Hand-over note, bank lobby visit

The customer runs high-street bank branches. Staff lose much of the day greeting people, sending them to the right desk and printing queue tickets. They want a wheeled humanoid reception robot with a kiosk in its chest, a head that turns to the visitor, and two arms with hands. Plan on 100 a year at a middle price. We build service robots in small batches. There is money for one small mould, and two fitters assemble with hand tools.

What they need:
- Adult height, between 1.4 and 1.8 m. Base no more than 550 mm wide and 600 mm long. It must pass an 800 mm door with its arms at rest, and weigh at most 65 kg.
- Dry indoor floors and ramps up to 1:12. 0.8 m/s on the level, and a stop within 0.6 m. It must not drive over a stair edge, and must stop when its base touches something with 40 N.
- It should stand a steady 100 N push at 1.15 m height.
- The arms wave, point and hand over cards, leaflets or bag handles: 0.5 kg in each hand, up to 30 mm thick. No joint may squeeze a finger with more than 140 N (ISO/TS 15066).
- A stop button on the back that halts the arms without software.
- Landscape touchscreen of at least 10 inches, contactless reader for 85.6 x 54 mm cards, and tickets from 58 mm rolls, all between 0.9 and 1.45 m up.
- Ten hours on a charge at a mean draw of 75 W, then recharged overnight. The battery must come out without dismantling the robot.
- It must fit our existing dock: three contacts on the centre line, 56, 88 and 120 mm above the floor, giving 42 V and 3 A and pressing with 20 N in all.

The designer's answer:

**A tall body on a small base**

The footprint and the push decide the layout, so I start there. I budget 52 kg, but adding up the pieces gives an estimate nearer 57 kg, so I calculate loads with 57 kg, or about 560 N.

The robot has to turn in front of a visitor. With the drive wheels at the rear and casters in front, the nose swings wide: an axle 176 mm behind the middle would carry the charging block round at 449 mm radius. With the two wheels in the middle and a caster in each corner, the block turns at 273 mm. I take the middle axle, with 140 mm hub motors on a 380 mm track and four 50 mm casters on a 352 mm square. Hub motors need no gearbox or chain, and they leave the space between them for the battery.

A rigid middle axle fails at the foot of a ramp. With the front casters on a 1:12 slope and the rear ones on the flat, the wheels hang 176/12/2 = 7.3 mm above the floor. So each motor is clamped under a milled aluminium carrier that slides on two 12 mm rods in linear ball bearings, with 8 mm of drop and 15 mm of rise. Two springs of 21 N and about 3.5 kg of unsprung weight put 76 N on each tyre. The casters carry the remaining 400 N or so.

Climbing 1:12 takes 560/12 = 47 N, plus about 11 N of rolling drag. That is 58 N x 0.07 m / 2 = 2.0 N m for each motor, which is rated at 5 N m. At a friction of 0.6 the tyres grip with 2 x 76 x 0.6 = 91 N, so it climbs. Downhill only 91 - 47 = 44 N is left for braking, or 0.8 m/s², so I hold the speed on slopes to 0.5 m/s.

On the level the motors give 1.0 m/s. A quick stop at 1.2 m/s² takes 0.42 m, and about 0.47 m with 50 ms of reaction. Two floor sensors therefore look 0.6 m ahead of the casters. Four more watch the corners, and reversing is limited to 0.3 m/s to suit their short view.

**Frame and bumper**

A 5 mm steel chassis plate, a 3 mm aluminium deck and a 6 mm steel deck are stacked on turned posts. Laser cutting suits 100 a year: a changed hole costs nothing. A welded 60 x 60 x 2 mm steel tube rises from the upper deck to the chest. A 100 N push at 1.15 m bends it at its lowest cable holes with about 79 N m, or about 13 MPa. A lifting waist would add a drive and a moving cable run, and nothing in the brief asks for one.

The lower cover band floats on four rubber mounts and is the bumper. A touch of about 30 N should open one of four microswitches. The charging block is tied to the band by a steel bar, so it works the same switches. The dock presses with 20 N, which leaves them closed.

**Arms that work beside people**

Each arm has shoulder pitch and roll, upper-arm twist, elbow and wrist turn, then a grip. Held out level, 0.5 kg at 0.545 m needs 2.7 N m. The arm weighs about 2.3 kg with its centre some 0.15 m out, which adds 3.4 N m. The shoulder servos give 7 N m continuously against that 6 N m. The elbow needs 1.6 N m for the load and about 1.0 N m for the forearm and hand. One smaller 3 N m servo covers that, and I use the same type for twist, wrist and neck, so the fitters handle two main types.

I could hang the arm straight on the pitch servo's output. But the shoulder centre lies 64 mm outboard of the nearest place for a bearing, and the arm's bending would go into the gearbox. Instead the servo turns a hollow steel shaft in two 20 x 32 x 7 bearings, 23 mm apart. They see about 7.8 N m / 0.023 m = 340 N, plus the arm's weight on the outer one, which is small for that size. The arm's cable runs through the shaft to a socket in its end, so a closed arm is plugged in from outside. Twist, wrist and neck pan share one turned housing with its own bearing pair.

Four fingers are one rigid piece, swung by a crank and push rod against a fixed thumb. Separate fingers would need more servos than the palm holds, for a job that is only pinching. The grip servo's 0.2 N m, geared 2.7:1 by the linkage just before the pads meet, acts 56 mm from the knuckle: just under 10 N, and about 9 N after friction. Two rubber pads at a friction of 0.5 then hold 9 N, against the 4.9 N of a 0.5 kg load.

The elbow servo is current-limited to 4 N m. A finger in the crook lies at least 31 mm from the axis, so the servo alone presses it with at most 129 N. With the upper arm raised, the weight of forearm and load helps to close it: (4 + 2.6) / 0.031 = 213 N. The covers would let the elbow bend to 110°, so a milled aluminium bar on the front of its servo stops the fork at 60°. That leaves a finger 2 x 31 x sin 25° = 26 mm, at some cost in reach. The fork meets the bar about 13 mm from the axis, with 6.6 / 0.013 = 510 N, which is little for its two M3 screws. In normal use the controller ends the bend at 58°. At the shoulder, a drum on the arm fills the cap's window and leaves a gap of no more than about 7 mm.

**Kiosk and covers**

The kiosk is a separate module: an aluminium back plate with flanges, and a formed front. It is closed on the bench, screwed to two hangers on the column and joined by three differently coded M12 plugs. Its face leans back 15° toward a standing visitor's eyes.

The large covers are vacuum-formed ABS, 3 mm thick. Moulds of that size are ruled out, and forming tools are cheap. It asks for 3° of draft and open shapes, so band, skirt, waist and torso are split into front and rear halves, which share tools. Strips and cleats of sintered nylon back the seams. Arm and head covers are small and full of bosses, so they are sintered with walls of 2 to 2.5 mm and need no tools. The one mould goes to the shoulder cover: it needs screw bosses inside, and the same piece fits left and right, so 200 a year come off one tool.

**Power, cables and stopping**

Ten hours at 75 W take 750 Wh. A 770 Wh pack would manage that only when new and drained completely, so I ask for 750/(0.8 x 0.9) = 1,040 Wh, for ageing to 80% and a tenth left at closing time. Sixty 21700 cells, ten in series and six in parallel, give 37 V and 29 Ah, or about 1,070 Wh. Standing in rows of seven they take up 154 x 198 x 71 mm, so they fit with their protection board in a case of 170 x 230 x 100 mm, which lies low between the wheels. Converters supply 24 V to the servos and 12 V to the computers. Cables rise inside the column, with a slack loop at each joint. The stop button trips a safety relay, and one contact of that drops the relay that takes 24 V off the servos and shorts their supply through 1 ohm, without software. A second contact commands the wheels' quick stop.

Assembly runs upward: chassis with drives, decks, column, battery, base covers, chest frame with shoulders and neck, kiosk, torso back, arms, head. To change the battery, one removes eight screws and the rear band, then a gate with two screws, unplugs the pack and draws it out by its handle.

**Check against the brief**

- Height: met, 1,600 mm.
- Base: met, 500 x 530 mm with the charging block.
- Door: met, about 590 mm over the resting arms.
- Mass: about 57 kg estimated, to be weighed.
- Speed and stop: met by calculation, 1.0 m/s and 0.47 m.
- Ramp: met by calculation.
- Stair edges, and stopping at a 40 N touch on the band: provided for, to be tested. Near obstacles it drives at 0.15 m/s and still runs on 0.15²/2.4 + 0.15 x 0.05 = 17 mm, but the band gives only 4 mm, so it needs more travel. A touch on the skirt above is **missed**: it works no switch, and needs a contact strip.
- 100 N push: **missed**. The casters can trail inward to 158 mm from the middle, so 400 N x 0.158 m / 1.15 m = 55 N lifts the far ones, and not much more overturns the robot. Keeping them down at 100 N needs 115/400 = 0.29 m, more than half the permitted base width. Omni wheels, which don't trail, must replace the casters at 0.25 m, with low ballast up to 65 kg: (400 + 78) x 0.25 / 1.15 = 104 N with the arms down. Both arms held forward with their loads take off 2 x 6 / 1.15 = 10 N. That leaves 94 N, so the front wheels must stand (115 + 12)/478 = 0.27 m ahead of the middle, and that pose is to be tested. Base, ramps and braking must be worked out again.
- Waving and pointing: met, as the shoulder lifts the arm to 180° and the upper arm twists through 195°.
- Payload: 0.5 kg in each hand is met by calculation for cards, leaflets and thin bag handles. On a 30 mm object the linkage gives only about 1.7:1, so 0.2 x 1.7 / 0.056 = 6 N before friction, and the pads no longer lie parallel: to be tested, with a stronger grip servo if it slips. Opening: met, 36 mm.
- Finger force: met by calculation at the elbow, where the stop leaves a finger 26 mm, against the 25 mm of ISO 13854. The grip's clutch slips at 0.6 N m, or 0.6 x 2.7 / 0.056 = 29 N at the pads. Between the kiosk and an arm held forward it is **missed**: the space closes to about 15 mm, and 80 mm from the shoulder the roll servo's peak presses with 14 / 0.08 = 175 N. That servo must be limited to 11 N m, and the space is still to be tested.
- Stop button: provided, but **missed** for raised arms. The servos have no brakes, so a raised arm sinks slowly; to be tested. Shoulder, twist and elbow need power-off brakes that yield to a firm push.
- Kiosk: met, with an 11.5 inch screen, card reader and 58 mm printer between about 1.02 and 1.30 m up.
- Ten hours: met by calculation. 1,070 x 0.8 x 0.9 / 75 = 10.3 h with an aged pack and a tenth left.
- Recharge: about 7 h after a ten-hour day, or 29/3 = 9.7 h from empty, plus the final taper: short enough for a night with the robot switched off; computers left on make it longer. Dock contacts: heights met, but staying on the dock when switched off is **missed**, as 11 N of drag won't hold the robot against 20 N. It needs the wheel brakes named below, and is then to be tested.
- Battery access: met.
- One small mould: met. Price: not costed.
- Hand tools: enough for the screws, but clinch nuts, bearings and pins are pressed in, so the fitters need a bench press or must get those pieces ready fitted.

Two more weak spots: sills over about 2 mm must be taken rolling, and with the drives off nothing holds the robot on a slope. Each drive wheel needs a power-off brake of over 638/12 x 0.07 / 2 = 1.9 N m, for slope and dock.

The omni wheels, the ballast, the brakes of arms and wheels, the band's longer travel, the skirt's contact strip and the roll servos' lower limit are not in the model that follows. Next:

1. Redraw the base round omni wheels, ballast and wheel brakes, with more travel for the band and a contact strip on the skirt, which holds up release.
2. Find room in the arms for their brakes, which holds up release too.
3. Limit the roll servos to 11 N m, and test the space between arm and kiosk.

design.py (build123d, millimetres) builds the pieces and their assembly, and ends with product, the parts list, where each made piece names the folder of its shop programs. Part 1 of 5:

FILE: design.py
"""Wheeled humanoid reception robot with a kiosk chest. It faces -y; its left arm is at +x."""

import functools
import math
from bisect import bisect
from contextlib import contextmanager
from itertools import accumulate

from build123d import *


# ---------------------------------------------------------------- sizes

FORMED_WALL = 3  # vacuum-formed ABS covers
PRINTED_WALL = 2  # head and arm covers of sintered nylon
MOULDED_WALL, MOULD_DRAFT = 2.5, 1  # shoulder covers
DRAFT = 3  # formed covers lean in from their seams
SEAM = 0.25  # each formed cover ends this far from its seam
CLEARANCE = {2.5: 2.9, 3: 3.4, 4: 4.5, 5: 5.5, 6: 6.6}
PITCH = {2.5: 0.45, 3: 0.5, 4: 0.7, 5: 0.8, 6: 1}
SUNK_D = 6.9  # countersink for M3, ISO 10642
SUNK_BY = (SUNK_D - 6.72) / 2
CLINCH_HOLE, SMALL_CLINCH_HOLE = 5.4, 4.2  # for M4 and M3 self-clinching nuts
RIVET_HOLE, RIVET_L = 6, 10  # M4 blind rivet nuts in the column
TIGHT = 0.02  # seats of bearings and pins are this much under size, the idlers' seats half as much
SLIDING = 0.02  # journals are this much under size, so that no assembly force crosses a bearing's balls
PANEL_HOLE = 22.3  # 22 mm panel devices, IEC 60947-5-1

# Base. Its pieces are drawn about the middle of the wheel axle, on the floor.
BASE_Y = -15  # the axle lies ahead of the column
TRACK, WHEEL_D, WHEEL_W = 380, 140, 45  # 5.5 inch hub motors
AXLE_D, AXLE_FLATS, AXLE_END, AXLE_SHOULDER = 16, 14, 69, 26.5  # its end and the shoulder of its flats lie this far inboard of the tyre's middle
CASTER_AT, CASTER_H, CASTER_D, CASTER_TRAIL, CASTER_HOLES = (176, 176), 65, 50, 18, 19  # as far into the corners as they can swivel
CHASSIS_T, LOWER_DECK_T, UPPER_DECK_T = 5, 3, 6
CHASSIS = dict(w=228, corner=203, apex=244, r=80)
LOWER_DECK = dict(w=222, corner=192, apex=240, r=85)  # it is the black floor of the lidar's slot, and leaves the band its travel
POST_AT, POST_D, POST_L, POST_SPIGOT = (178, 112), 20, 120, (10, 2.5)
CHASSIS_TOP = CASTER_H + CHASSIS_T
LOWER_DECK_Z = CHASSIS_TOP + POST_L
LOWER_DECK_TOP = LOWER_DECK_Z + LOWER_DECK_T
UPPER_DECK_Z = LOWER_DECK_TOP + POST_L
UPPER_DECK_TOP = UPPER_DECK_Z + UPPER_DECK_T
ROD_AT, ROD_D = (140, 45), 12  # guide rods of the sprung wheels
GUIDE_D, GUIDE_L, GUIDE_GROOVE = 21, 57, (20, 43.4, 1.3)  # linear ball bearing LM12LUU; its grooves: diameter, distance between, width
WHEEL_DROP, WHEEL_RISE = 8, 15  # the foot of a 1:12 ramp takes 7.3 of the drop
GUIDE_Z = CHASSIS_TOP + WHEEL_DROP
CARRIER, CARRIER_R = (40, 124, 43), 8
CARRIER_X, CARRIER_Z = TRACK / 2 - AXLE_SHOULDER - CARRIER[0] / 2, (WHEEL_D + AXLE_FLATS) / 2  # the axle's shoulder stops on its outer face, which sets the track
CARRIER_BOSS = GUIDE_Z + (GUIDE_L - CARRIER[2]) // 2 - CARRIER_Z
CLAMP, CLAMP_SCREW_Y = (CARRIER[0], 46, 24), 15
SPRING_D, SPRING_WIRE, SPRING_COILS, SPRING_FREE = 21, 1.6, 10, 78  # 0.9 N/mm, 21 N each: a tyre bears 76 N and slips before a caster lifts
SPRING_L = LOWER_DECK_Z - GUIDE_Z - GUIDE_L
BATTERY, BATTERY_PAD, PAD_SQUEEZE = (170, 230, 100), (20, 150, 3), 1
BATTERY_PORTS, BATTERY_PORT_UP = dict(main=-55, dock=42, socket=66), 75  # all in its rear face
STRAP_T, STRAP_Y, STRAP_SCREW_X = 1.5, 70, 101
GATE_T, GATE_X, GATE_Z, FRONT_STOP_X, BATTERY_STOP_SCREW = 3, 101, 20, 16, (7, -17)
GATE_Y, FRONT_STOP_Y = BATTERY[1] / 2 + BATTERY_PAD[2] - PAD_SQUEEZE, -BATTERY[1] / 2
DRIVER_AT, DRIVER = (0, -178), (140, 60, 32)
CONTROLLER_AT, CONTROLLER = (-174, 0), (150, 56, 28)
FUSES_AT, FUSES = (174, 0), (110, 50, 30)
SAFETY_AT, SAFETY = (-125, 160), (90, 56, 24)
COMPUTER_AT, COMPUTER = (0, 20), (190, 190, 58)
CONVERTER_AT, CONVERTER = (128, 42), (66, 66, 32)
HUB_AT, HUB = (0, 116), (80, 34, 20)
ARM_RELAY_AT, ARM_RELAY = (-87, 116), (40, 34, 30)
EAR, EAR_T = 6, 3  # a boxed unit's screws stand this far outside its case
BOARD_AT, BOARD, BOARD_HOLES, BOARD_LIFT = (-132, 2), (96, 164, 1.6), (43, 77), 10
BOARD_PLUGS = dict(battery=(-22, 68), switch=(16, 68), logic=(-22, 42), coils=(-36, 27), servos=(-22, -36), wheels=(-22, -56), status=(-16, -75))
FAN_AT, FAN, FAN_HOLES = (0, -98), 60, 25
LIDAR_Y, LIDAR_D, LIDAR_HOLES, LIDAR_PLUG_Z = -192, 76, 20, 14
BAFFLE_T, BAFFLE_Y, BAFFLE_SCREW, BAFFLE_KNEE = 1.5, -143, (160, 11), 42
LOOK_X, LOOK_UP, LOOK_DOWN, LOOK_OUT = 88, 18, 22, 15  # two sensors see the floor 0.6 m ahead of the casters and 75 outside the tyres
LOOK_SCREWS, LOOK_WING, LOOK_WINDOW = [(s * 5.5, -15) for s in (1, -1)], 25, (40, 18, 3)
CLIFF_AT, CLIFF_UP, CLIFF_DOWN, CLIFF_OUT = (206, 112), 18, 37, 14  # four see it beyond the corners, 75 before the casters and 20 outside the tyres
CLIFF_SCREWS, CLIFF_SLOT = [(s * 8, 16) for s in (1, -1)], (35, 28, 13)  # the slot that they look through: place, length, width
RANGER_SCREW_X, RANGER_HOLE, RANGER_BRACKET_T = 11, 12, 3
PANEL_Y, PANEL_SCREW, PANEL_Z, PANEL_PITCH = 226, (42, 16), 36, 42  # switch panel at the back
DECK_WAYS = [(-140, 108), (140, 108), (-140, -104)]  # cable holes through both decks
DOCK_WAY, DECK_WAY_D, WAY_D, SMALL_WAY_D = (29, -221), 34, 25, 16
BLOCK, BLOCK_Y, BLOCK_Z, BLOCK_FRONT_T = (34, 25, 110), -273, 33, 15
BAR_Z, BAR_W, BAR_KNEE, BAR_SCREW_Z, BLOCK_SCREW_X = 104, 24, 20, 6, 8  # the bar that ties the charging block to the band's front brackets
CONTACT_D, CONTACT_Z = 20, (56, 88, 120)
BAND_Z, BAND_SCREW_Z, BAND_NOTCH = (45, 191), (77, 168), (45, 152)
FRONT_BRACKET_X, STRIKER_X = 75, 175
REAR_BRACKET_X = 110  # the battery passes between them
MOUNT_D, MOUNT_H = 15, 20  # the band is the bumper, and floats on four rubber mounts
BUMP_SWITCH, BUMP_HOLES, BUMP_REACH = (10.3, 28, 16), (22.2, 10.3), 8  # V3 microswitch and the reach of its roller
SKIRT_Z, SKIRT_LEAN, SKIRT_SCREW_Y, SKIRT_SCREW_UP = (193, 532), 8, 35, 22
SEAM_W, SEAM_T = 35, 3  # strips behind the side seams
BAND_SEAM, SKIRT_SEAM, TORSO_SEAM = ((55, 175), (77, 153)), ((362, 512), (410, 495)), ((875, 1175), (907, 1025, 1143))  # their ends, and their screws
NOSE_TONGUE, NOSE_BLOCK = (40, 228), (60, 26, 216)  # the upper deck holds the middle of each half of the skirt
LID_TONGUE = (7, 11)  # above and below the seam
BRACKET_T = 2  # panels and cradles
COVER_BRACKET_W, COVER_BRACKET_T, BRACKET_FOOT, BRACKET_SETTING = 16, 3, 25, 3
SLOT_W, SLOT_TOP, SLOT_NOTCH = 430, 242, (38, 266)
SONAR_X, SONAR_Z, SONAR_PITCH, SONAR_D, SONAR_TURN = 97, 452, 25, 14, 14
SCOOP = (50, 36, 10)
DOCK_EYE_Z, DOCK_EYE = 395, (20, 22, 8)
STRIP_PATH, STRIP_W = [(21, -147), (70, -139), (111, -119), (118, -84)], 12
STRIP_Z, STRIP_CHANNEL, TAPE_W, TAPE_T = 546, 8, 10, 1.5
LID_TOP = 600

# Column and chest
COLUMN, COLUMN_WALL, FLANGE_T = 60, 2, 6
COLUMN_Z = (UPPER_DECK_TOP + FLANGE_T, 1236)
FOOT_FLANGE, FOOT_BOLTS, TOP_FLANGE, TOP_BOLTS = 150, 60, (120, 88), (46, 25)
COLUMN_WAYS = (365, 1060, 1200)  # heights of the cable holes
WAIST_SEAM, TORSO_TOP = 780, 1272
CLEAT_SCREW_Y, COVER_SCREW_Y = 22, 11
FOOT_CLEAT_Z, WAIST_CLEAT_Z, CHEST_CLEAT_Z = (580, 624), (760, 800), (1250, 1270)
FRAME_Z, FRAME_X, FRAME_T, FRAME_W = COLUMN_Z[1] + FLANGE_T, 81, 4, 88
BEAM_Z, BEAM_T, BEAM_SCREW = 1335, 3, (35, 1322)
BEAM_TOP = BEAM_Z + BEAM_T
COLLAR_SCREW_X, SHOULDER_SCREW = 47, (64, 22)
YOKE_SEAM_X, SHOULDER_HOLE, SHOULDER_GAP = 56, 46, 0.1
STOP_Z, STOP_PANEL_Y, STOP_FOOT, STOP_T = 1160, 68, (12, -55), 3  # stop button on the back
HANGER_Z, HANGER_L, HANGER_SCREW, HANGER_SCREW_Y = 1120, 200, (60, 85), 10  # kiosk brackets
HANGER_NOTCH = (48, 72)  # clears the kiosk's plugs

# Kiosk. Its pieces are drawn about the middle of its back: y up, z forward.
KIOSK_AT = (0, -79.5, 1170)
KIOSK_TOP_W, KIOSK_BOTTOM_W, KIOSK_H, KIOSK_CORNER, KIOSK_EDGE = 324, 350, 352, 46, 12
KIOSK_LEAN = 15
FACE = Plane((0, 45.5, 70)).rotated((-KIOSK_LEAN, 0, 0))
PLATE_Z, PLATE_T, PLATE_SCREW = 0.5, 3, (85, 16)
SCREEN, SCREEN_V, SCREEN_NOTCH = (252, 166), 3, (66, 10)
DISPLAY, VESA = (276, 186, 15), 37.5  # VESA 75
KIOSK_LINKS, LINK_HOLE, LINK_IN, LINK_OUT = dict(Power=(62, -20), Network=(-62, -20), Camera=(62, 8)), 16.2, 10, 45  # M12 connectors, IEC 61076-2, and their reach each way
CRADLE_SCREWS = [(x, y) for x in (-22, 22) for y in (115, -42)]
CAMERA_V, MICROPHONE_U, LENS_D = 115, 43, 14
SCANNER_AT = (-62, -101)
STALK_AT, STALK_H, STALK_HEAD = (-108, 14), 26, 20  # microphone on the top edge
PAD_AT, PAD = (-84, -160), (80, 52, 7)
PRINTER_AT, PRINTER_FRONT, PRINTER, PRINTER_SCREW = (61, -149), (104, 112, 4), (92, 100, 56), 25
DOOR, DOOR_V = (96, 76), -12  # the printer's paper door
PRINTER_DRAW = 1  # left between printer and clamp, so that the screws draw the bezel onto the wall
TABLET_AT, TABLET = (0, -100), (146, 60, 22)  # interface computer
SPEAKER_AT, SPEAKER, SPEAKER_HOLES = (138, -112), 44, 18

# Servos: width, nose and tail from the axis, depth, horn diameter and height, horn screws, idler boss, rows of side holes.
LARGE = dict(w=40, nose=20, tail=50, d=48, horn=30, lift=4.5, pcd=22, screw=3, idler=4.5, rows=(36,), spread=14)
SMALL = dict(w=30, nose=20, tail=35, d=40, horn=22, lift=4, pcd=14, screw=2.5, idler=3, rows=(-9, 9, 29), spread=10)
LARGE_TORQUE, SMALL_TORQUE = (7, 14), (3, 4)
LARGE_FACE_HOLES = [(x, y) for x in (-15, 15) for y in (22, 40)]
GRIP_SERVO, GRIP_AT = (20, 34, 22), (5, -445)
CRANK, CRANK_RISE, LEVER, LEVER_RISE = 8, 60, 14, 17  # 2.7:1 at the pinch, which gives 9 N at the rated torque
LEVER_T, LEVER_ROOT, LEVER_END = 5, 10.5, 7  # its thickness, and its depth at the knuckle and at the pin

# Shoulder: two 6804 bearings.
SHOULDER_X, SHOULDER_Z, ARM_SPLAY = 220, 1305, 5
HOUSING_SCREW, YOKE_SCREW, CAP_SCREW = (24, 13), (9, 11), (8, 16)
YOKE_REACH, YOKE_T, YOKE_W = 40, 4, 32
PITCH_BEARINGS, SHAFT_START, SHAFT_L, SHAFT_PIN, SHAFT_CLIP = (44, 67), 12, 87, 6, 34.7
DRIVE_SLOT = (4 + TIGHT, SHAFT_PIN + 3)  # width and depth of the slot in the shaft's end that takes the hub's pin
SHAFT_SPIGOT, ARM_SOCKET_L, ARM_PLUG_OUT = 2, 20, 5  # the arm's lead plugs into the shaft's end
ARM_PLUG_ELBOW, ARM_LEAD_AT = 5, (6, 7)  # the plug is angled: its elbow's width, and where the lead leaves it, below the axis and beyond the shaft
SHAFT_SLOT, HOUSING_SLOT = (24, 16, 9), (22, 26, 14)  # cable slots: place, length, width
HOUSING_FLANGE_T, HUB_D, HUB_LUG_D, HUB_LUG_R = 7, 28, 37, 2.6  # the hub's flange, its stop lug, and the radius at the lug's root
PITCH_STOP, STOP_PIN_D, STOP_PIN_L, STOP_PIN_TIP = 133, 4, 16, 16  # the lug meets the pin this many degrees each side of the level arm; the pin ends this far from the axis

# Turning joint of upper arm, wrist and neck: two 6805 bearings. Heights are from its servo's face.
TURN_BEARINGS, TURN_FLANGE, TURN_TOP = (7, 19), (2, 7), 32
TURN_SCREW, SPINDLE_SCREW, TURN_WAY = (9, 25.5), (9, 13), 18.7
TURN_WAY_D, TURN_WAY_SLOT = 6, 4  # a lead with its plugs on is laid in from the rim
FORK_REACH, FORK_T, FORK_W, FORK_SCREW = 48, 3, 28, (7, 12)
IDLER_D, PIN_HOLE = 13 - TIGHT / 2, 4 - TIGHT  # F624 bearing and 4 mm dowel
IDLER_FLANGE, IDLER_MOUTH = (15, 1), 13.6  # the bearing's flange, and the countersink that leads into its seat

# Arm. Its pieces are drawn about the shoulder's centre, hanging straight down.
TWIST_SEAM, ELBOW, WRIST_SEAM = 103, 212, 303
TWIST_FACE, WRIST_FACE = 102, ELBOW + FORK_REACH + TURN_TOP
CHEEK_T, CHEEK_ANCHOR = 2, 57
CHEEK_ROW = ELBOW - TWIST_FACE - SMALL["rows"][-1]
BARREL_R, BARREL_W, BARREL_GAP, ELBOW_CAP_X, ELBOW_CAP_SCREW = 29, 45, 1.5, 31, (8.5, 22)
BARREL_CROWN, BARREL_GROOVE_X = 1, 12
UPPER_BEVEL, CUFF_BEVEL = 39, 29.5  # these bevels would meet just after 110 degrees of bend
ELBOW_STOP, ELBOW_STOP_T, ELBOW_STOP_Z = 60, 6, (3, 14)  # the stop leaves a finger 26 between them: its angle, thickness, and edges above the axis
UPPER_POSTS, FOREARM_POSTS = [(-24, -163), (24, -163)], [(-24, -354), (24, -354), (0, -398)]
CAP_SLOT, CAP_WINDOW, CAP_LIP, CAP_RIM = 75, (67, 37.5, 24), 43, (36, -32, 4)  # the arm's window: width, top, corner; its rim: from x, from z, thickness
SHROUD_R, SHROUD_W, SHROUD_END, SHROUD_GAP = (51, 46), 54, 54, 2  # drum round the roll axis: radius at crown and edge, width, end in degrees above level
KNUCKLE, FINGER_W, FINGER_Y = (6, -487), 13, (8.5, 25.5)
GRIP_RANGE = [-76, 10]  # the pads meet at 4, or at 6 once the pins' play is taken up
PUSH_ROD_T, PUSH_ROD_EYE, FINGER_PAD_T = 1.5, 3.5, 3
PIVOT_D, PIVOT_L = PUSH_ROD_EYE - 0.03, 1.9  # shoulder of the push rod's screws
FINGER_BENDS, LONG_FINGER, SHORT_FINGER = (6, 13, 22), (26, 21, 20), (22, 18, 19)
PINCH_GAP, FINGER_STOP, HEEL_R, FINGER_WEB = 1.5, 42, 11, (9, 6.2, 16)  # the stop is in degrees; the web: thickness, from, to
THUMB_ROOT, THUMB_L, THUMB_TIP_L = (-19, -FINGER_Y[1], -457), 54, 34
THUMB_SEAT, THUMB_KEY, TIP_KEY = 10, (8, 8, 3), (9, 10, 5.5)
KEY_PLAY, KNUCKLE_LUG_T = 0.6, 3  # these leave room for the printer's scatter and the paint
PAN_FACE = BEAM_Z - TURN_FLANGE[1]
TILT_Z = PAN_FACE + TURN_TOP + FORK_REACH

# Head. Its pieces are drawn about the tilt axis.
NECK_R, COLLAR_R, COLLAR_TOP = 35, 40, 1388
CROWN_SEAM, VISOR_Y = 33, -28
EYE_X, EYE_Z, EYE_D, BROW_LENS_Z = 34, 66, 18, 137
BROW_LINE = [(0, 58), (7, 72), (20, 86), (42, 93), (60, 89), (76, 78), (95, 72)]
BROW_PANEL = [(0, 86), (20, 98), (32, 130), (29, 160), (15, 180), (0, 185)]
BROW_CREASE = [(-1.5, 146), (1.5, 146), (3.5, 182), (-3.5, 182)]
EAR_POD = Plane((78, -7, 52), x_dir=(0, 1, 0), z_dir=(1, 0, 0)).rotated((0, 8, 0))
EAR_R = 40
HEAD_PLATE_T, FACE_SCREWS, CROWN_SCREWS = 3, [(x, z) for x in (-16, 16) for z in (46, 112)], [(0, 66), (0, 96)]


def evenly(rows):
    """Rows (z, half width, half depth, fullness across, fullness in depth) of a body that is centred both ways."""
    return tuple((z, -w, w, -d, d, nx, ny) for z, w, d, nx, ny in rows)


# Outer bodies. A row is z, x from, x to, y from, y to, and how full the section is across and in depth
BAND = evenly([(25, 250, 257, 2.3, 6.5), (110, 250, 257, 2.3, 6.5), (172, 250, 257, 2.3, 6.5), (184, 248.5, 255.5, 2.3, 6.5), (192, 243, 250, 2.3, 6.5), (199, 233, 240, 2.3, 6.5), (218, 219, 226, 2.3, 6.5)])
SKIRT = evenly([(175, 246, 254, 2.3, 6.5), (260, 234, 245, 2.3, 6.5), (360, 220, 233, 2.3, 6.3), (452, 205, 217, 2.3, 5.8), (532, 187, 191, 2.4, 5.2), (552, 181, 182, 2.4, 5.2)])
LID = ((520, -190, 190, -196, 196, 2.4, 5.2, 0), (532, -187, 187, -191, 191, 2.4, 5.2, 0), (543, -182, 182, -185, 185, 2.4, 5.2, 0), (550, -170, 170, -173, 173, 2.4, 5, 5), (553, -146, 146, -161, 152, 2.5, 4.4, 6), (558, -129, 129, -152, 135, 2.6, 3.8, 5), (570, -114, 114, -130, 120, 2.5, 3, 6), (583, -99, 99, -92, 111, 2.3, 2.4, 5), (600, -92.5, 92.5, -72, 101.5, 2.2, 2.2, 0), (614, -90.5, 90.5, -69, 99.5, 2.2, 2.2, 0))
WAIST = evenly([(580, 91.5, 85.5, 2.2, 2.2), (600, 91.5, 85.5, 2.2, 2.2), (680, 91.5, 84, 2.2, 2.2), (750, 93, 84, 2.2, 2.2), (780, 97, 85, 2.2, 2.2), (800, 101, 87, 2.2, 2.2)])
TORSO = evenly([(760, 93, 84, 2.2, 2.2), (780, 97, 85, 2.2, 2.2), (815, 104, 88, 2.2, 2.2), (890, 111, 90, 2.3, 2.3), (945, 111, 85, 2.4, 2.4), (1000, 112, 77, 2.6, 2.6), (1100, 126, 77, 2.8, 2.8), (1200, 147, 77, 3, 3), (1272, 158, 77, 3, 3), (1292, 160, 77, 3, 3)])
SHOULDERS = evenly([(1262, 158.3, 77.3, 3, 3), (1272, 158, 77, 3, 3), (1305, 157, 75.5, 3, 3), (1332, 155, 68, 2.8, 2.8), (1345, 148, 58, 2.6, 2.6), (1351, 127, 51, 2.6, 2.6), (1362, 112, 37, 2.6, 2.6), (1369, 97, 22, 2.6, 2.6), (1372, 80, 9, 2.6, 2.6)])  # it narrows all the way up, so that it leaves its mould
HELMET = ((11, -66, 66, -62, 66, 2.2, 2.2), (32, -73, 73, -74, 82, 2.2, 2.2), (62, -79, 79, -82, 95, 2.2, 2.2), (95, -81, 81, -85, 100, 2.2, 2.2), (119, -79, 79, -82, 96, 2.2, 2.2), (147, -70, 70, -70, 83, 2.2, 2.2), (169, -54, 54, -51, 63, 2.1, 2.1), (181, -34, 34, -29, 42, 2, 2), (186, -10, 10, -5, 17, 2, 2))
FACE_BODY = ((-30, -7, 7, -67, -53, 2, 2), (-26, -16, 16, -72, -44, 2, 2), (-20, -25, 25, -75, -31, 2, 2), (-8, -39, 39, -76, -10, 2, 2), (7, -50, 50, -78, 10, 2.1, 2.1), (27, -56, 56, -78, 24, 2.2, 2.2), (47, -60, 60, -77, 28, 2.4, 2.4), (67, -63, 63, -72, 28, 2.5, 2.5), (86, -66, 66, -76, 28, 2.4, 2.4), (106, -64, 64, -74, 28, 2.2, 2.2))
NOSE = ((25, -5, 5, -80, -75, 2, 2), (28, -10, 10, -86, -73, 2, 2), (33, -10, 10, -89, -72, 2, 2), (42, -7, 7, -85, -72, 2, 2), (54, -5, 5, -80, -71, 2, 2), (66, -4, 4, -76, -70, 2, 2))
SHOULDER_CAP = ((-71, -19, 3, -11, 11, 2, 2), (-66, -33, 20, -28, 28, 2.1, 2.1), (-54, -46, 37, -42, 42, 2.3, 2.3), (-36, -55, 50, -52, 52, 2.4, 2.4), (-5, -60, 60, -57, 57, 2.5, 2.5), (20, -58, 59, -53, 53, 2.5, 2.5), (35, -50, 53, -46, 46, 2.5, 2.5), (46, -36, 38, -35, 35, 2.4, 2.4), (53, -20, 20, -21, 21, 2.1, 2.1), (55.5, -7, 7, -8, 8, 2, 2))
SLEEVE = evenly([(-108, 42, 42, 2, 2), (-100, 42, 42, 2, 2), (-88, 42, 40.5, 2, 2), (-72, 41.5, 36, 2.3, 2.3), (-58, 38.5, 32, 2.8, 2.8), (-40, 34, 29.5, 4, 4), (-20, 32.5, 28, 5, 5), (0, 32, 27.8, 6, 6), (16, 28, 27.8, 6, 6), (26, 19, 27.8, 6, 6), (31, 9, 27, 6, 6)])
UPPER_ARM = evenly([(-204, 36, 32, 2.2, 2.2), (-178, 38.5, 35, 2.2, 2.2), (-150, 41, 39, 2.1, 2.1), (-128, 42, 41.5, 2, 2), (-98, 42, 42, 2, 2)])
CUFF = evenly([(-308, 44.5, 44.5, 2, 2), (-290, 44.3, 44, 2, 2), (-268, 43.5, 41, 2.1, 2.1), (-242, 41, 36, 2.3, 2.3), (-222, 39, 32, 2.4, 2.4)])
FOREARM = ((-490, -31, 20, -41, 41, 3.2, 3.2), (-462, -33, 27, -41, 41, 3, 3), (-440, -32, 33, -36, 36, 2.7, 2.7), (-418, -30, 37, -33, 33, 2.4, 2.4), (-392, -34, 41, -36, 36, 2.2, 2.2), (-364, -39, 43.5, -41, 41, 2.1, 2.1), (-330, -43, 44.5, -44, 44, 2, 2), (-298, -44.5, 44.5, -44.5, 44.5, 2, 2))

# Turned pieces, from the low end up: (diameter, from z, to z).
TURNED = {
    "post": dict(outer=[(POST_D, 0, POST_L)], tapped=(6, 18)),
    "upper post": dict(outer=[(POST_SPIGOT[0], -POST_SPIGOT[1], 0), (POST_D, 0, POST_L)]),
    "guide rod": dict(outer=[(ROD_D - 0.01, 0, POST_L)], tapped=(6, 14)),
    "contact": dict(outer=[(10, -12, 0), (CONTACT_D, 0, 4)], tapped=(4, 8), ends=(-1,)),
    "pitch housing": dict(outer=[(42, -2, 0), (65, 0, HOUSING_FLANGE_T), (44, HOUSING_FLANGE_T, 74)], inner=[(38, -2, 41), (32 - TIGHT, 41, 51), (29, 51, 67), (32 - TIGHT, 67, 74)]),
    "pitch shaft": dict(outer=[(20 - SLIDING, 0, 66), (23, 66, 82), (38, 82, SHAFT_L), (16, SHAFT_L, SHAFT_L + SHAFT_SPIGOT)], inner=[(12, 0, 14), (11, 14, SHAFT_L + SHAFT_SPIGOT)], groove=(19, SHAFT_CLIP, 1.3)),
    "pitch hub": dict(outer=[(7.96, -1.5, 0), (HUB_LUG_D, 0, 4), (16, 4, 6.5), (11.96, 6.5, 19.5)]),
    "turn housing": dict(outer=[(62, *TURN_FLANGE), (44, 7, 26)], inner=[(37 - TIGHT, 2, 14), (34, 14, 19), (37 - TIGHT, 19, 26)]),
    "turn spindle": dict(outer=[(7.96, 2.5, 4), (25 - SLIDING, 4, 26), (28, 26, 27), (39, 27, TURN_TOP)], inner=[(19.5, 7, TURN_TOP)], groove=(23.9, 5.7, 1.3)),
}
BREAK = 0.4  # lead-in chamfer on turned edges

# ---------------------------------------------------------------- modelling helpers

X, Y, Z = Vector(1, 0, 0), Vector(0, 1, 0), Vector(0, 0, 1)
LOW = (Align.CENTER, Align.CENTER, Align.MIN)
HIGH = (Align.CENTER, Align.CENTER, Align.MAX)


def tan(degrees):
    return math.tan(math.radians(degrees))


def four(x, y):
    return [(x, y), (-x, y), (-x, -y), (x, -y)]


def block(x0, x1, y0, y1, z0, z1):
    (x0, x1), (y0, y1), (z0, z1) = sorted((x0, x1)), sorted((y0, y1)), sorted((z0, z1))
    return Solid.make_box(x1 - x0, y1 - y0, z1 - z0, Plane((x0, y0, z0)))


def peg(d, start, way, length):
    return Solid.make_cylinder(d / 2, length, Plane(start, z_dir=way))


def cut(*solids):
    add(list(solids), mode=Mode.SUBTRACT)


def keep(solid):
    add(solid, mode=Mode.INTERSECT)


def holes(d, points, z=-1, length=12):
    """Upright holes through a plate."""
    cut(*(peg(d, (x, y, z), Z, length) for x, y in points))


def cross_holes(d, points):
    """Holes along y through both legs of a bracket, at (x, z)."""
    cut(*(peg(d, (x, -200, z), Y, 400) for x, z in points))


def countersink(plane, depth=6):
    """The hole for an M3 countersunk screw, whose head lies on the plane."""
    r, mouth = CLEARANCE[3] / 2, SUNK_D / 2
    profile = Face(Wire.make_polygon([(0, 0, -depth), (r, 0, -depth), (r, 0, r - mouth), (mouth + 1, 0, 1), (0, 0, 1)]))
    return Location(plane) * Solid.revolve(profile, 360, Axis.Z)


def sunk_in_skin(plane):
    """The same in a sculpted cover."""
    return countersink(plane).transform_geometry(Matrix())


def bent(path, t, width):
    """A strip of sheet along x, bent at a radius of one thickness. path: the (y, z) corners of its middle."""
    points = [Vector(0, *p) for p in path]
    normals = [X.cross(b - a).normalized() for a, b in zip(points, points[1:])]
    mitres = [normals[0], *((a + b) / (1 + a.dot(b)) for a, b in zip(normals, normals[1:])), normals[-1]]
    sides = [[p + m * (s * t / 2) for p, m in zip(points, mitres)] for s in (1, -1)]
    section = Face(Wire.make_polygon(sides[0] + sides[1][::-1]))
    for k, (a, b) in enumerate(zip(normals, normals[1:]), 1):
        for side, radius in zip(sides, (t, 2 * t) if a.cross(b).X > 0 else (2 * t, t)):
            section = section.fillet_2d(radius, [section.vertices().sort_by_distance(side[k])[0]])
    return Solid.extrude(section.translate(-X * width / 2), X * width)


def stepped(steps, inside=False):
    """The (r, z) corners of a turned outline or bore, with a chamfer on each edge that stands out."""
    way, points = (1 if inside else -1), []
    for k, (d, z0, z1) in enumerate(steps):
        low = k == 0 or (steps[k - 1][0] - d) * way > 1.5
        high = k == len(steps) - 1 or (steps[k + 1][0] - d) * way > 1.5
        points += [(d / 2 + way * BREAK, z0), (d / 2, z0 + BREAK)] if low else [(d / 2, z0)]
        points += [(d / 2, z1 - BREAK), (d / 2 + way * BREAK, z1)] if high else [(d / 2, z1)]
    return points


def bore_corners(outer, inner):
    """A bore's corners; one that starts above the low end has a flat floor."""
    points = stepped(inner, True)
    return points if inner[0][1] == outer[0][1] else [(inner[0][0] / 2, inner[0][1]), *points[2:]]


def drilled_depth(thread, depth):
    return depth + 3 * PITCH[thread]


def turned(outer, inner=None, groove=None, tapped=None, ends=(-1, 1)):
    """A lathe piece about z, with its bore, circlip groove and tapped ends."""
    low, high = outer[0][1], outer[-1][2]
    with BuildPart() as part:
        with BuildSketch(Plane.XZ):
            Polygon((0, low), *stepped(outer), (0, high), align=None)
            if inner:
                Polygon((0, inner[0][1]), *bore_corners(outer, inner), (0, high), align=None, mode=Mode.SUBTRACT)
            if groove:
                with Locations((groove[0] / 2, groove[1])):
                    Rectangle(2, groove[2], align=Align.MIN, mode=Mode.SUBTRACT)
            for end in ends if tapped else ():
                r, core, deep = tapped[0] / 2, (tapped[0] - PITCH[tapped[0]]) / 2, drilled_depth(*tapped)
                hole = [(0, 0), (r, 0), (r, tapped[1]), (core, tapped[1]), (core, deep), (0, deep + core / tan(59))]
                Polygon(*[(x, (high if end > 0 else low) - end * z) for x, z in hole][::-end], align=None, mode=Mode.SUBTRACT)
        revolve(axis=Axis.Z)
    return part.part


def eased(rows, count):
    """Rows at even steps, on curves that pass through the given ones and never overshoot them."""
    steps = [math.hypot(b[0] - a[0], max(abs(v - u) for u, v in zip(a[1:5], b[1:5]))) for a, b in zip(rows, rows[1:])]
    rates = [[(v - u) / h for u, v in zip(a, b)] for a, b, h in zip(rows, rows[1:], steps)]
    slopes = [rates[0], *([2 * p * q / (p + q) if p * q > 0 else 0 for p, q in zip(a, b)] for a, b in zip(rates, rates[1:])), rates[-1]]
    out = []
    for i in range(count):
        s, k = i * sum(steps) / (count - 1), 0
        while k < len(steps) - 1 and s > steps[k]:
            s, k = s - steps[k], k + 1
        t, h = s / steps[k], steps[k]
        out.append([(1 + 2 * t) * (1 - t) ** 2 * a + t * (1 - t) ** 2 * h * p + t * t * (3 - 2 * t) * b + t * t * (t - 1) * h * q for a, b, p, q in zip(rows[k], rows[k + 1], slopes[k], slopes[k + 1])])
    return out


def section(z, x0, x1, y0, y1, nx, ny, ridge_=0, *, count, draft):
    """Points round one section, anticlockwise from its +x side; count to each quarter."""
    a, b = (x1 - x0) / 2, (y1 - y0) / 2
    fine = [(math.cos(t) ** (2 / nx) if k < 400 else 0, math.sin(t) ** (2 / ny)) for k in range(401) for t in [k * math.pi / 800]]
    run = [0, *accumulate(math.dist(p, q) for p, q in zip(fine, fine[1:]))]
    spots = [(bisect(run, s := run[-1] * k / count) - 1, s) for k in range(1, count)]
    quarter = [fine[0], *([u + (v - u) * (s - run[i]) / (run[i + 1] - run[i]) for u, v in zip(fine[i], fine[i + 1])] for i, s in spots), fine[-1]]
    half = quarter + [(-u, v) for u, v in quarter[-2::-1]]
    return [Vector(x0 + a + (a - tan(draft) * b * abs(v)) * u, y0 + b + b * v - ridge_ * (v == -1), z) for u, v in half + [(-u, -v) for u, v in half[1:-1]]]


@functools.cache
def skin(rows, wall=0, side=0, draft=0, rings=12, count=6, seam=0, past=0):
    """A smooth body through the rows, or with wall the room inside it. side: -1 or 1 gives the front or rear half; a room then reaches 1 beyond the seam, and past further."""
    grid = [section(*row, count=count, draft=draft) for row in eased(rows, rings)]
    if wall:
        grid = [[p - (ring[(j + 1) % len(ring)] - ring[j - 1]).cross(grid[min(i + 1, rings - 1)][j] - grid[max(i - 1, 0)][j]).normalized() * wall for j, p in enumerate(ring)] for i, ring in enumerate(grid)]
        for k in (0, -1):
            level = sum(p.Z for p in grid[k]) / len(grid[k])
            grid[k] = [Vector(p.X, p.Y, level) for p in grid[k]]
    wires = []
    for ring in grid:
        if side:
            edge = -1 if wall else seam
            first, *between, last = [Vector(p.X, p.Y * side, p.Z) for p in ring[: 2 * count + 1]]
            first, last = (Vector(p.X, edge * side, p.Z) for p in (first, last))
            ways = [Vector(-tan(draft), way * side, 0).normalized() * (between[0] - first).length for way in (1, -1)]
            back = [last, *([last + ways[1].normalized() * past, first - ways[0].normalized() * past] if past else []), first]
            wires.append(Wire([Edge.make_spline([first, *between, last], ways, parameters=list(range(2 * count + 1)), scale=False), *map(Edge.make_line, back, back[1:])]))
        else:
            wires.append(Wire([Edge.make_spline(ring[count:] + ring[:count], periodic=True, parameters=list(range(len(ring) + 1)))]))
    return Solid.make_loft(wires)


def on_skin(body, start, way):
    """The plane that touches a body where a line from start meets it; its z points out."""
    point, normal = min(body.find_intersection_points(Axis(start, way)), key=lambda hit: (hit[0] - Vector(start)).length)
    return Plane(point, z_dir=normal if normal.dot(Vector(way)) < 0 else -normal)


def layer(z0, z1):
    return block(-400, 400, -400, 400, z0, z1)


def front_prism(sketch, y0=-400, y1=0):
    """A sketch in x and z, drawn out along y."""
    return Solid.extrude(Plane.XZ.offset(-y0) * sketch.face(), Y * (y1 - y0))


def window(w, h, r, x=0, y=0):
    with BuildSketch() as sketch:
        with Locations((x, y)):
            RectangleRounded(w, h, r)
    return sketch.sketch


def mirrored(part):
    with BuildPart() as other:
        add(part.mirror(Plane.YZ))
    return other.part

# ---------------------------------------------------------------- base covers
# Front and rear halves come off the same forming tools, so each is drawn as a front half.


def band_skin(wall=0, past=0):
    return skin(BAND, wall, -1, DRAFT, 32, 12, SEAM, past)


def skirt_skin(wall=0, past=0):
    return skin(SKIRT, wall, -1, DRAFT, 10, 10, SEAM, past)


def lid_skin(wall=0):
    return skin(LID, wall, 0, DRAFT, 28, 10)


def bracket_seat(room, start, way, foot_z, lean=0):
    """Where a cover bracket stands: both edges of its upright touch the inside of the cover."""
    touch = on_skin(room, start, way)
    out = Vector(touch.z_dir.X, touch.z_dir.Y, 0).normalized()
    a, b = (on_skin(room, touch.origin + out * 20 + Z.cross(out) * (s * COVER_BRACKET_W / 2), -out).origin for s in (-1, 1))
    along = (b - a).normalized()
    heel = (a + b) / 2 + out * ((touch.origin.Z - foot_z) * tan(lean) - 0.08)
    return Location(Plane((heel.X, heel.Y, foot_z), x_dir=along, z_dir=Z))


BAND_FOOT_Z = CASTER_H - MOUNT_H - COVER_BRACKET_T


@functools.cache
def band_seats(x):
    return [bracket_seat(band_skin(FORMED_WALL), (s * x, -400, sum(BAND_SCREW_Z) / 2), Y, BAND_FOOT_Z) for s in (1, -1)]


@functools.cache
def skirt_seats(deck):
    return [bracket_seat(skirt_skin(FORMED_WALL), (s * 400, -SKIRT_SCREW_Y, deck + SKIRT_SCREW_UP), -X * s, deck, SKIRT_LEAN) for s in (1, -1)]


def foot_screws(seats, halves=(1, -1)):
    """Where the brackets of the front (1) and the rear half (-1) are screwed down."""
    return [(s * p.X, s * p.Y) for s in halves for seat in seats for p in [(seat * Pos(0, BRACKET_FOOT, 0)).position]]


def through_cover(cover, hole):
    """Where the screw that goes into a bracket's hole meets the outside of the cover."""
    axis = Plane(hole)
    return Plane(on_skin(cover, axis.origin + axis.z_dir * 20, -axis.z_dir).origin, z_dir=axis.z_dir)


BAND_BRACKET_HOLES = [Pos(0, 0, z - BAND_FOOT_Z) * Rot(90, 0, 0) for z in BAND_SCREW_Z]
SKIRT_BRACKET_HOLE = Pos(0, SKIRT_SCREW_UP * tan(SKIRT_LEAN), SKIRT_SCREW_UP) * Rot(90 - SKIRT_LEAN, 0, 0)


BAR_HOLES = [Pos(0, 0, BAR_Z + s * BAR_SCREW_Z - BAND_FOOT_Z) * Rot(90, 0, 0) for s in (1, -1)]


def bar_point(along, depth):
    """A place on the front left band bracket: along its width, and behind its back."""
    return (band_seats(FRONT_BRACKET_X)[0] * Pos(along, COVER_BRACKET_T + depth, 0)).position


def bar_front():
    return bar_point(-BAR_KNEE, COVER_BRACKET_T / 2).Y - COVER_BRACKET_T / 2


def block_screws():
    return [Location(Plane((s * BLOCK_SCREW_X, bar_front(), BAR_Z), z_dir=Y)) for s in (1, -1)]


def band_screws(*xs):
    return [through_cover(band_skin(), seat * hole) for x in xs for seat in band_seats(x) for hole in BAND_BRACKET_HOLES]


def band_front_screws():
    return band_screws(FRONT_BRACKET_X, STRIKER_X)


def band_rear_screws():
    return band_screws(REAR_BRACKET_X, STRIKER_X) + side_screws(band_skin, BAND_SEAM[1])


def skirt_screws():
    return [through_cover(skirt_skin(), seat * SKIRT_BRACKET_HOLE) for deck in (LOWER_DECK_TOP, UPPER_DECK_TOP) for seat in skirt_seats(deck)]


def skirt_rear_screws():
    return skirt_screws() + side_screws(skirt_skin, SKIRT_SEAM[1])


def formed_half(body, z0, z1, windows, screws):
    """Half of a formed cover, with its routed windows and countersunk holes."""
    with BuildPart() as cover:
        add(body())
        keep(layer(z0, z1))
        cut(body(FORMED_WALL))
        cut(*(front_prism(sketch, y1=-5) for sketch in windows), *map(sunk_in_skin, screws))
    return cover.part


def band_windows():
    return [window(BAND_NOTCH[0], BAND_NOTCH[1] - 30, 5, 0, (BAND_NOTCH[1] + 30) / 2)]


def skirt_front_windows():
    with BuildSketch() as slot:
        low = SKIRT_Z[0] - 14
        with Locations((0, low)):
            Rectangle(SLOT_W, SLOT_TOP - low, align=(Align.CENTER, Align.MIN))
            Rectangle(SLOT_NOTCH[0], SLOT_NOTCH[1] - low, align=(Align.CENTER, Align.MIN))
        fillet(slot.vertices(), 5)
    scoops = [window(*SCOOP, x, SONAR_Z - 6) for x in (-SONAR_X, 0, SONAR_X)]
    return [slot.sketch, *scoops, window(*DOCK_EYE, 0, DOCK_EYE_Z)]


PANEL_DEVICES = {piece: (k - 1.5) * PANEL_PITCH for k, piece in enumerate(("Reset button", "Main switch", "Charge socket", "Service socket"))}


def skirt_rear_windows():
    """The opening for the switch panel, cooling slots, and the scoops of two sonars"""
    scoops = [window(*SCOOP, x, SONAR_Z - 6) for x in (-SONAR_X, SONAR_X)]
    return [window(len(PANEL_DEVICES) * PANEL_PITCH + 8, 42, 8, 0, LOWER_DECK_TOP + PANEL_Z), *(window(110, 10, 4.5, 0, z) for z in range(350, 451, 20)), *scoops]


def make_band_front():
    return formed_half(band_skin, *BAND_Z, band_windows(), band_front_screws())


def make_band_rear():
    return formed_half(band_skin, *BAND_Z, [], band_rear_screws())


def make_skirt_front():
    return formed_half(skirt_skin, *SKIRT_Z, skirt_front_windows(), skirt_screws())


def make_skirt_rear():
    return formed_half(skirt_skin, *SKIRT_Z, skirt_rear_windows(), skirt_rear_screws())


def strip_outline(side, width=STRIP_W):
    with BuildSketch() as sketch:
        with BuildLine():
            FilletPolyline([(side * x, y) for x, y in STRIP_PATH], radius=24)
            offset(amount=width / 2)
        make_face()
    return sketch.sketch


def strip_prism(side, width):
    return Solid.extrude(Pos(0, 0, SKIRT_Z[1]) * strip_outline(side, width).face(), Z * 60)


def lid_screws():
    spots = [on_skin(lid_skin(), (s * 200, -BASE_Y, LID_TOP - 10), -X * s) for s in (1, -1)]
    return [Plane(spot.origin, z_dir=(spot.z_dir.X, 0, spot.z_dir.Z)) for spot in spots]


def make_base_top():
    with BuildPart() as lid:
        add(lid_skin())
        keep(layer(SKIRT_Z[1] + SEAM, LID_TOP - SEAM))
        cut(lid_skin(FORMED_WALL))
        cut(strip_prism(1, STRIP_W), strip_prism(-1, STRIP_W), *map(sunk_in_skin, lid_screws()))
    return lid.part


@functools.cache
def make_light_strip_left():
    """A translucent strip that stands 1.5 out of its slot; it is hollow, over a tape of LEDs."""
    with BuildPart() as strip:
        add(strip_prism(1, STRIP_W - 0.4))
        keep(lid_skin(-1.5))
        keep(layer(STRIP_Z, LID_TOP))
        cut(strip_prism(1, STRIP_CHANNEL) & lid_skin())
    return strip.part


def make_light_strip_right():
    return mirrored(make_light_strip_left())


def sonar_face(side):
    """The upright back wall of a sonar's scoop."""
    touch = on_skin(skirt_skin(), (side * SONAR_X, -400, SONAR_Z + SCOOP[1] / 2 - 6), Y).origin
    return Location((touch.X, touch.Y + 6, SONAR_Z), (90, side * SONAR_TURN, 0))


def dock_eye_face():
    touch = on_skin(skirt_skin(), (0, -400, DOCK_EYE_Z + DOCK_EYE[1] / 2), Y).origin
    return Location((0, touch.Y + 6, DOCK_EYE_Z + 3), (90, 0, 0))


def sensor_holder(face, scoop, x, z, bores):
    """Bonded behind a window of the skirt: the scoop's floor and back wall, and the seat of the sensor."""
    w, h, r = scoop
    with BuildPart() as holder:
        add(front_prism(window(w + 14, h + 14, r + 7, x, z)))
        keep(skirt_skin(FORMED_WALL + 0.15))
        keep(face * block(-80, 80, -80, 80, -6, 60))
        cut(front_prism(window(w, h, r, x, z)) & face * block(-80, 80, -80, 80, 0, 70))
        cut(*(face * peg(d, (u, 0, 1), -Z, 10) for d, u in bores))
    return holder.part


SONAR_BORES = [(SONAR_D + 0.3, s * SONAR_PITCH / 2) for s in (1, -1)]


def make_sonar_holder_middle():
    return sensor_holder(sonar_face(0), SCOOP, 0, SONAR_Z - 6, SONAR_BORES)


@functools.cache
def make_sonar_holder_left():
    return sensor_holder(sonar_face(1), SCOOP, SONAR_X, SONAR_Z - 6, SONAR_BORES)


def make_sonar_holder_right():
    return mirrored(make_sonar_holder_left())


def make_dock_eye_holder():
    return sensor_holder(dock_eye_face(), DOCK_EYE, 0, DOCK_EYE_Z, [(10.3, 0)])


def make_charging_block():
    """It leads the band and floats with it, so a touch on it opens the bump switches; after 4 of travel its back meets the chassis."""
    w, d, h = BLOCK
    floor = BLOCK_Y + BLOCK_FRONT_T
    with BuildPart() as part:
        with Locations((0, BLOCK_Y + d / 2, BLOCK_Z)):
            Box(w, d, h, align=LOW)
        fillet(part.edges().filter_by(Axis.Y) + part.faces().sort_by(Axis.Y)[0].edges(), 3)
        cut(block(3 - w / 2, w / 2 - 3, floor, 0, BLOCK_Z + 3, BLOCK_Z + h - 3))
        add(block(3 - w / 2, w / 2 - 3, floor, bar_front(), BAR_Z - 5, BAR_Z + 5))  # rib for the inserts
        cut(block(-w, w, bar_front(), 0, BAR_Z - BAR_W / 2 - 0.2, BAR_Z + BAR_W / 2 + 0.2))  # notch for the bar
        for z in CONTACT_Z:
            cut(peg(CONTACT_D + 0.3, (0, BLOCK_Y, z), Y, 3), peg(10.3, (0, BLOCK_Y, z), Y, 20))
        cut(*(at * peg(4, (0, 0, 0), -Z, 8) for at in block_screws()))
    return part.part


def make_charging_contact():
    return turned(**TURNED["contact"])


# ---------------------------------------------------------------- waist and chest covers


def waist_skin(wall=0, past=0):
    return skin(WAIST, wall, -1, DRAFT, 8, 8, SEAM, past)


def torso_skin(wall=0, past=0):
    return skin(TORSO, wall, -1, DRAFT, 20, 8, SEAM, past)


def side_screws(body, heights):
    """Screws near both seams of a half cover"""
    return [on_skin(body(), (s * 400, -COVER_SCREW_Y, z), -X * s) for z in heights for s in (1, -1)]


WAIST_SCREW_Z = (FOOT_CLEAT_Z[1] - 10, WAIST_CLEAT_Z[0] + 10)
TORSO_SCREW_Z = (WAIST_CLEAT_Z[1] - 10, CHEST_CLEAT_Z[1] - 10)
WAIST_Z, TORSO_Z = (LID_TOP + SEAM, WAIST_SEAM - SEAM), (WAIST_SEAM + SEAM, TORSO_TOP - SEAM)


def torso_front_windows():
    """The kiosk's brackets and cables pass here"""
    return [window(160, HANGER_L + 16, 10, 0, HANGER_Z)]


def torso_rear_windows():
    """The stop button's opening, and cooling slots"""
    with BuildSketch() as opening:
        with Locations((0, STOP_Z)):
            Circle(22)
    return [opening.sketch, *(window(90, 10, 4.5, 0, z) for z in range(1020, 1081, 20))]


def make_waist_cover():
    return formed_half(waist_skin, *WAIST_Z, [], side_screws(waist_skin, WAIST_SCREW_Z))


def make_torso_front():
    return formed_half(torso_skin, *TORSO_Z, torso_front_windows(), side_screws(torso_skin, TORSO_SCREW_Z))


def make_torso_back():
    return formed_half(torso_skin, *TORSO_Z, torso_rear_windows(), side_screws(torso_skin, TORSO_SCREW_Z + TORSO_SEAM[1]))


def cleat_inserts(body, z):
    """The screws of a front and a rear half cover that share the cleat on the +x side."""
    front = side_screws(body, [z])[0]
    return [front, Plane((front.origin.X, -front.origin.Y, front.origin.Z), z_dir=(front.z_dir.X, -front.z_dir.Y, front.z_dir.Z))]


def foot_cleat_inserts():
    lid = lid_screws()[0]
    return [*cleat_inserts(waist_skin, WAIST_SCREW_Z[0]), Plane(lid.origin + Y * BASE_Y, z_dir=lid.z_dir)]


def waist_cleat_inserts():
    return cleat_inserts(waist_skin, WAIST_SCREW_Z[1]) + cleat_inserts(torso_skin, TORSO_SCREW_Z[0])


def chest_cleat_inserts():
    return cleat_inserts(torso_skin, TORSO_SCREW_Z[1])


INSERT_DEPTH = FORMED_WALL + 0.3

def cleat(root, neck, span, pads, inserts):
    """A foot on the frame, a web, and pads that back the covers at their seam"""
    with BuildPart() as part:
        add(block(root, root + 4, -CLEAT_SCREW_Y - 6, CLEAT_SCREW_Y + 6, *span))
        add(block(root, neck + 1, -2.5, 2.5, *span))
        for room, z0, z1 in pads:
            add(block(neck, 200, -17.5, 17.5, z0, z1) & room)
        cut(*(peg(CLEARANCE[4], (root, s * CLEAT_SCREW_Y, sum(span) / 2), X, 5) for s in (1, -1)))
        cut(*(peg(4, hole.origin, -hole.z_dir, 11.5) for hole in inserts))
    return part.part


def backing(body, side=-1, place=Location()):
    """The room inside a cover, a little smaller all round; both halves are like its front (-1) or its rear (1)."""
    half = place * body(FORMED_WALL + 0.1) & block(0, 300, 30 * side, 0, 0, 1400)
    return half.fuse(half.mirror(Plane.XZ))


def make_foot_cleat():
    low, high = FOOT_CLEAT_Z
    return cleat(COLUMN / 2, 74, FOOT_CLEAT_Z, [(backing(lid_skin, 1, Pos(0, BASE_Y, 0)), low, LID_TOP - 1), (backing(waist_skin), LID_TOP + 1, high)], foot_cleat_inserts())


def make_waist_cleat():
    low, high = WAIST_CLEAT_Z
    return cleat(COLUMN / 2, 78, WAIST_CLEAT_Z, [(backing(waist_skin), low, WAIST_SEAM - 1), (backing(torso_skin), WAIST_SEAM + 1, high)], waist_cleat_inserts())


def make_chest_cleat():
    return cleat(FRAME_X + FRAME_T, 141, CHEST_CLEAT_Z, [(backing(torso_skin), *CHEST_CLEAT_Z)], chest_cleat_inserts())


@functools.cache
def seam_strip(body, span, heights):
    """It is bonded behind the left edge of a front half. The rear half slides onto it, and is screwed to its inserts"""
    room, inserts = backing(body), [cleat_inserts(body, z)[1] for z in heights]
    with BuildPart() as strip:
        add(block(10, 300, -SEAM_W / 2, SEAM_W / 2, *span))
        keep(room)
        cut(room.translate(-X * SEAM_T).cut(*(peg(9, hole.origin, -hole.z_dir, 10.5) for hole in inserts)))
        cut(*(peg(4, hole.origin, -hole.z_dir, 12) for hole in inserts))
    return strip.part


def make_band_seam_left():
    return seam_strip(band_skin, *BAND_SEAM)


def make_band_seam_right():
    return mirrored(make_band_seam_left())


def make_skirt_seam_left():
    return seam_strip(skirt_skin, *SKIRT_SEAM)


def make_skirt_seam_right():
    return mirrored(make_skirt_seam_left())


def make_torso_seam_left():
    return seam_strip(torso_skin, *TORSO_SEAM)


def make_torso_seam_right():
    return mirrored(make_torso_seam_left())


@functools.cache
def make_lid_tongue_left():
    """A quarter of the lip that is bonded into the base top. The skirt closes round it and is backed by it."""
    seam = SKIRT_Z[1] + SEAM

    def quarter(z0, z1):
        return block(1, 300, -300, -1, z0, z1)

    with BuildPart() as tongue:
        add(quarter(seam, seam + LID_TONGUE[0]) & Rot(0, 0, 180) * lid_skin(FORMED_WALL + 0.1))
        add(quarter(seam - LID_TONGUE[1], seam) & skirt_skin(FORMED_WALL + 0.4))
        cut(lid_skin(FORMED_WALL + SEAM_T + 1))
    return tongue.part


def make_lid_tongue_right():
    return mirrored(make_lid_tongue_left())


def make_nose_block():
    """It is bonded into the middle of each half of the skirt."""
    (w, h, mouth), z = NOSE_BLOCK, UPPER_DECK_Z + UPPER_DECK_T / 2
    with BuildPart() as part:
        add(front_prism(window(w, h, 4, 0, z), y1=-mouth))
        keep(skirt_skin(FORMED_WALL + 0.15))
        cut(front_prism(window(NOSE_TONGUE[0] + 1.5, UPPER_DECK_T + 1, 0.4, 0, z), -NOSE_TONGUE[1] - 0.5))
        chamfer(part.faces().sort_by(Axis.Y)[-1].inner_wires()[0].edges(), 2)
    return part.part


SHOULDER_SCREWS = [(SHOULDER_SCREW[0], s * SHOULDER_SCREW[1]) for s in (1, -1)]


def shoulder_skin(wall=0):
    return skin(SHOULDERS, wall, 0, DRAFT, 22, 8)


def drafted(d, start, height=45):
    """An upright peg that widens toward its top."""
    return Solid.make_cone(d / 2, d / 2 + height * tan(MOULD_DRAFT), height, Plane(start))


def shoulder_body():
    """The outside, with the seam round the collar's yoke."""
    return shoulder_skin().cut(block(YOKE_SEAM_X - 0.6, YOKE_SEAM_X + 0.6, -100, 100, TORSO_TOP + 30, 1400).cut(shoulder_skin(0.8)))


def shoulder_room():
    """The inside, round two screw bosses"""
    return shoulder_skin(MOULDED_WALL).cut(*(drafted(10, (x, y, BEAM_TOP)) for x, y in SHOULDER_SCREWS))


def shoulder_openings():
    """The collar's opening, and the screws' holes and counterbores."""
    bores = [peg(CLEARANCE[3], (x, y, BEAM_TOP), Z, MOULDED_WALL).fuse(drafted(6.4, (x, y, BEAM_TOP + MOULDED_WALL))) for x, y in SHOULDER_SCREWS]
    return [drafted(2 * COLLAR_R + 0.4, (0, 0, BEAM_TOP)), *bores]


def shoulder_hole(length=40):
    return peg(SHOULDER_HOLE, (140, 0, SHOULDER_Z), X, length)


def make_shoulder_cover():
    """The top of the torso from the neck to one shoulder."""
    with BuildPart() as cover:
        add(shoulder_body())
        keep(block(SHOULDER_GAP, 200, -100, 100, TORSO_TOP + SEAM, 1400))
        cut(shoulder_room())
        cut(*shoulder_openings(), shoulder_hole())
    return cover.part


# ---------------------------------------------------------------- kiosk


def kiosk_outline(inset=0):
    top, bottom, half = KIOSK_TOP_W / 2 - inset, KIOSK_BOTTOM_W / 2 - inset, KIOSK_H / 2 - inset
    with BuildSketch() as sketch:
        Polygon((-bottom, -half), (bottom, -half), (top, half), (-top, half), align=None)
        fillet(sketch.vertices(), KIOSK_CORNER - inset)
    return sketch.sketch


def kiosk_body(wall=0, past=0):
    """A wedge with drafted sides whose face leans back; with wall, the room inside it."""
    with BuildPart() as body:
        extrude(Pos(0, 0, -past) * kiosk_outline(wall - past * tan(DRAFT)), 150, taper=DRAFT)
        split(bisect_by=FACE.offset(-wall), keep=Keep.BOTTOM)
        fillet(body.faces().sort_by(Axis.Z)[-1].edges(), KIOSK_EDGE - wall)
    return body.part


def kiosk_windows():
    with BuildSketch() as screen:
        with Locations((0, SCREEN_V)):
            Rectangle(*SCREEN)
            with Locations((0, SCREEN[1] / 2)):
                Rectangle(SCREEN_NOTCH[0], 2 * SCREEN_NOTCH[1])
        fillet(screen.vertices(), 2.5)
    return [screen.sketch, window(PRINTER[0] + 1, PRINTER[1] + 1, 4.5, *PRINTER_AT), window(PAD[0] + 0.6, PAD[1] + 0.6, PAD[2] + 0.3, *PAD_AT)]


KIOSK_LENSES = [(0, CAMERA_V), SCANNER_AT]
KIOSK_MICROPHONES = [(s * MICROPHONE_U, CAMERA_V) for s in (1, -1)]
KIOSK_SCREWS = [Plane((x, s * (KIOSK_H / 2 - PLATE_SCREW[1] * tan(DRAFT)), PLATE_SCREW[1]), z_dir=(0, s, tan(DRAFT))) for s in (1, -1) for x in (PLATE_SCREW[0], -PLATE_SCREW[0])]
STALK = Location((STALK_AT[0], KIOSK_H / 2 - STALK_AT[1] * tan(DRAFT), STALK_AT[1]), (DRAFT - 90, 0, 0))


def make_kiosk_front():
    with BuildPart() as cover:
        add(kiosk_body())
        cut(kiosk_body(FORMED_WALL, 1))
        for sketch in kiosk_windows():
            extrude(FACE * sketch, 6, both=True, mode=Mode.SUBTRACT)
        cut(*(FACE * peg(LENS_D + 0.5, (u, v, 1), -Z, 5) for u, v in KIOSK_LENSES + KIOSK_MICROPHONES))
        cut(*map(sunk_in_skin, KIOSK_SCREWS), STALK * peg(6.2, (0, 0, 1), -Z, 5))
    return cover.part


# ---------------------------------------------------------------- neck and head


def make_collar():
    """A stand-up collar, open in a V at the throat."""
    height = COLLAR_TOP - BEAM_TOP
    with BuildPart() as collar:
        Cylinder(COLLAR_R, height, align=LOW)
        fillet(collar.edges().sort_by(Axis.Z)[-1], 1.5)
        with BuildSketch():
            SlotCenterToCenter(2 * COLLAR_SCREW_X, 12)  # lugs
        extrude(amount=4)
        Cylinder(NECK_R + 2, height, align=LOW, mode=Mode.SUBTRACT)
        with BuildSketch(Plane.XZ):
            Polygon((-38, height + 1), (-8, height - 17), (-7, height - 26), (7, height - 26), (8, height - 17), (38, height + 1), align=None)
        extrude(amount=50, mode=Mode.SUBTRACT)
        holes(CLEARANCE[3], [(s * COLLAR_SCREW_X, 0) for s in (1, -1)], 0, 4)
    return collar.part


FORK_OUTSIDE = SMALL["d"] / 2 + SMALL["lift"] + FORK_T
FORK_SCREW_Z = FORK_SCREW[1] - FORK_REACH


def fork_bosses(side, z):
    """Bosses by which a half cover sits on both cheeks of a fork, and their counterbored holes"""
    starts = [(Vector(s * FORK_OUTSIDE, side * FORK_SCREW[0], z), X * s) for s in (1, -1)]
    return [peg(9, p, way, 25) for p, way in starts], [peg(d, p + way * at, way, 25) for p, way in starts for d, at in ((CLEARANCE[3], 0), (6.2, 3))]


def make_neck_cover():
    """One half of the dark neck; it pans with the head."""
    bosses, bores = fork_bosses(-1, FORK_SCREW_Z)
    with BuildPart() as cover:
        add(peg(2 * NECK_R, (0, 0, -FORK_REACH - 2), Z, FORK_REACH + 6))
        cut(peg(2 * (NECK_R - PRINTED_WALL), (0, 0, -60), Z, 70).cut(*bosses), block(-40, 40, 0, 40, -60, 10), *bores)
    return cover.part
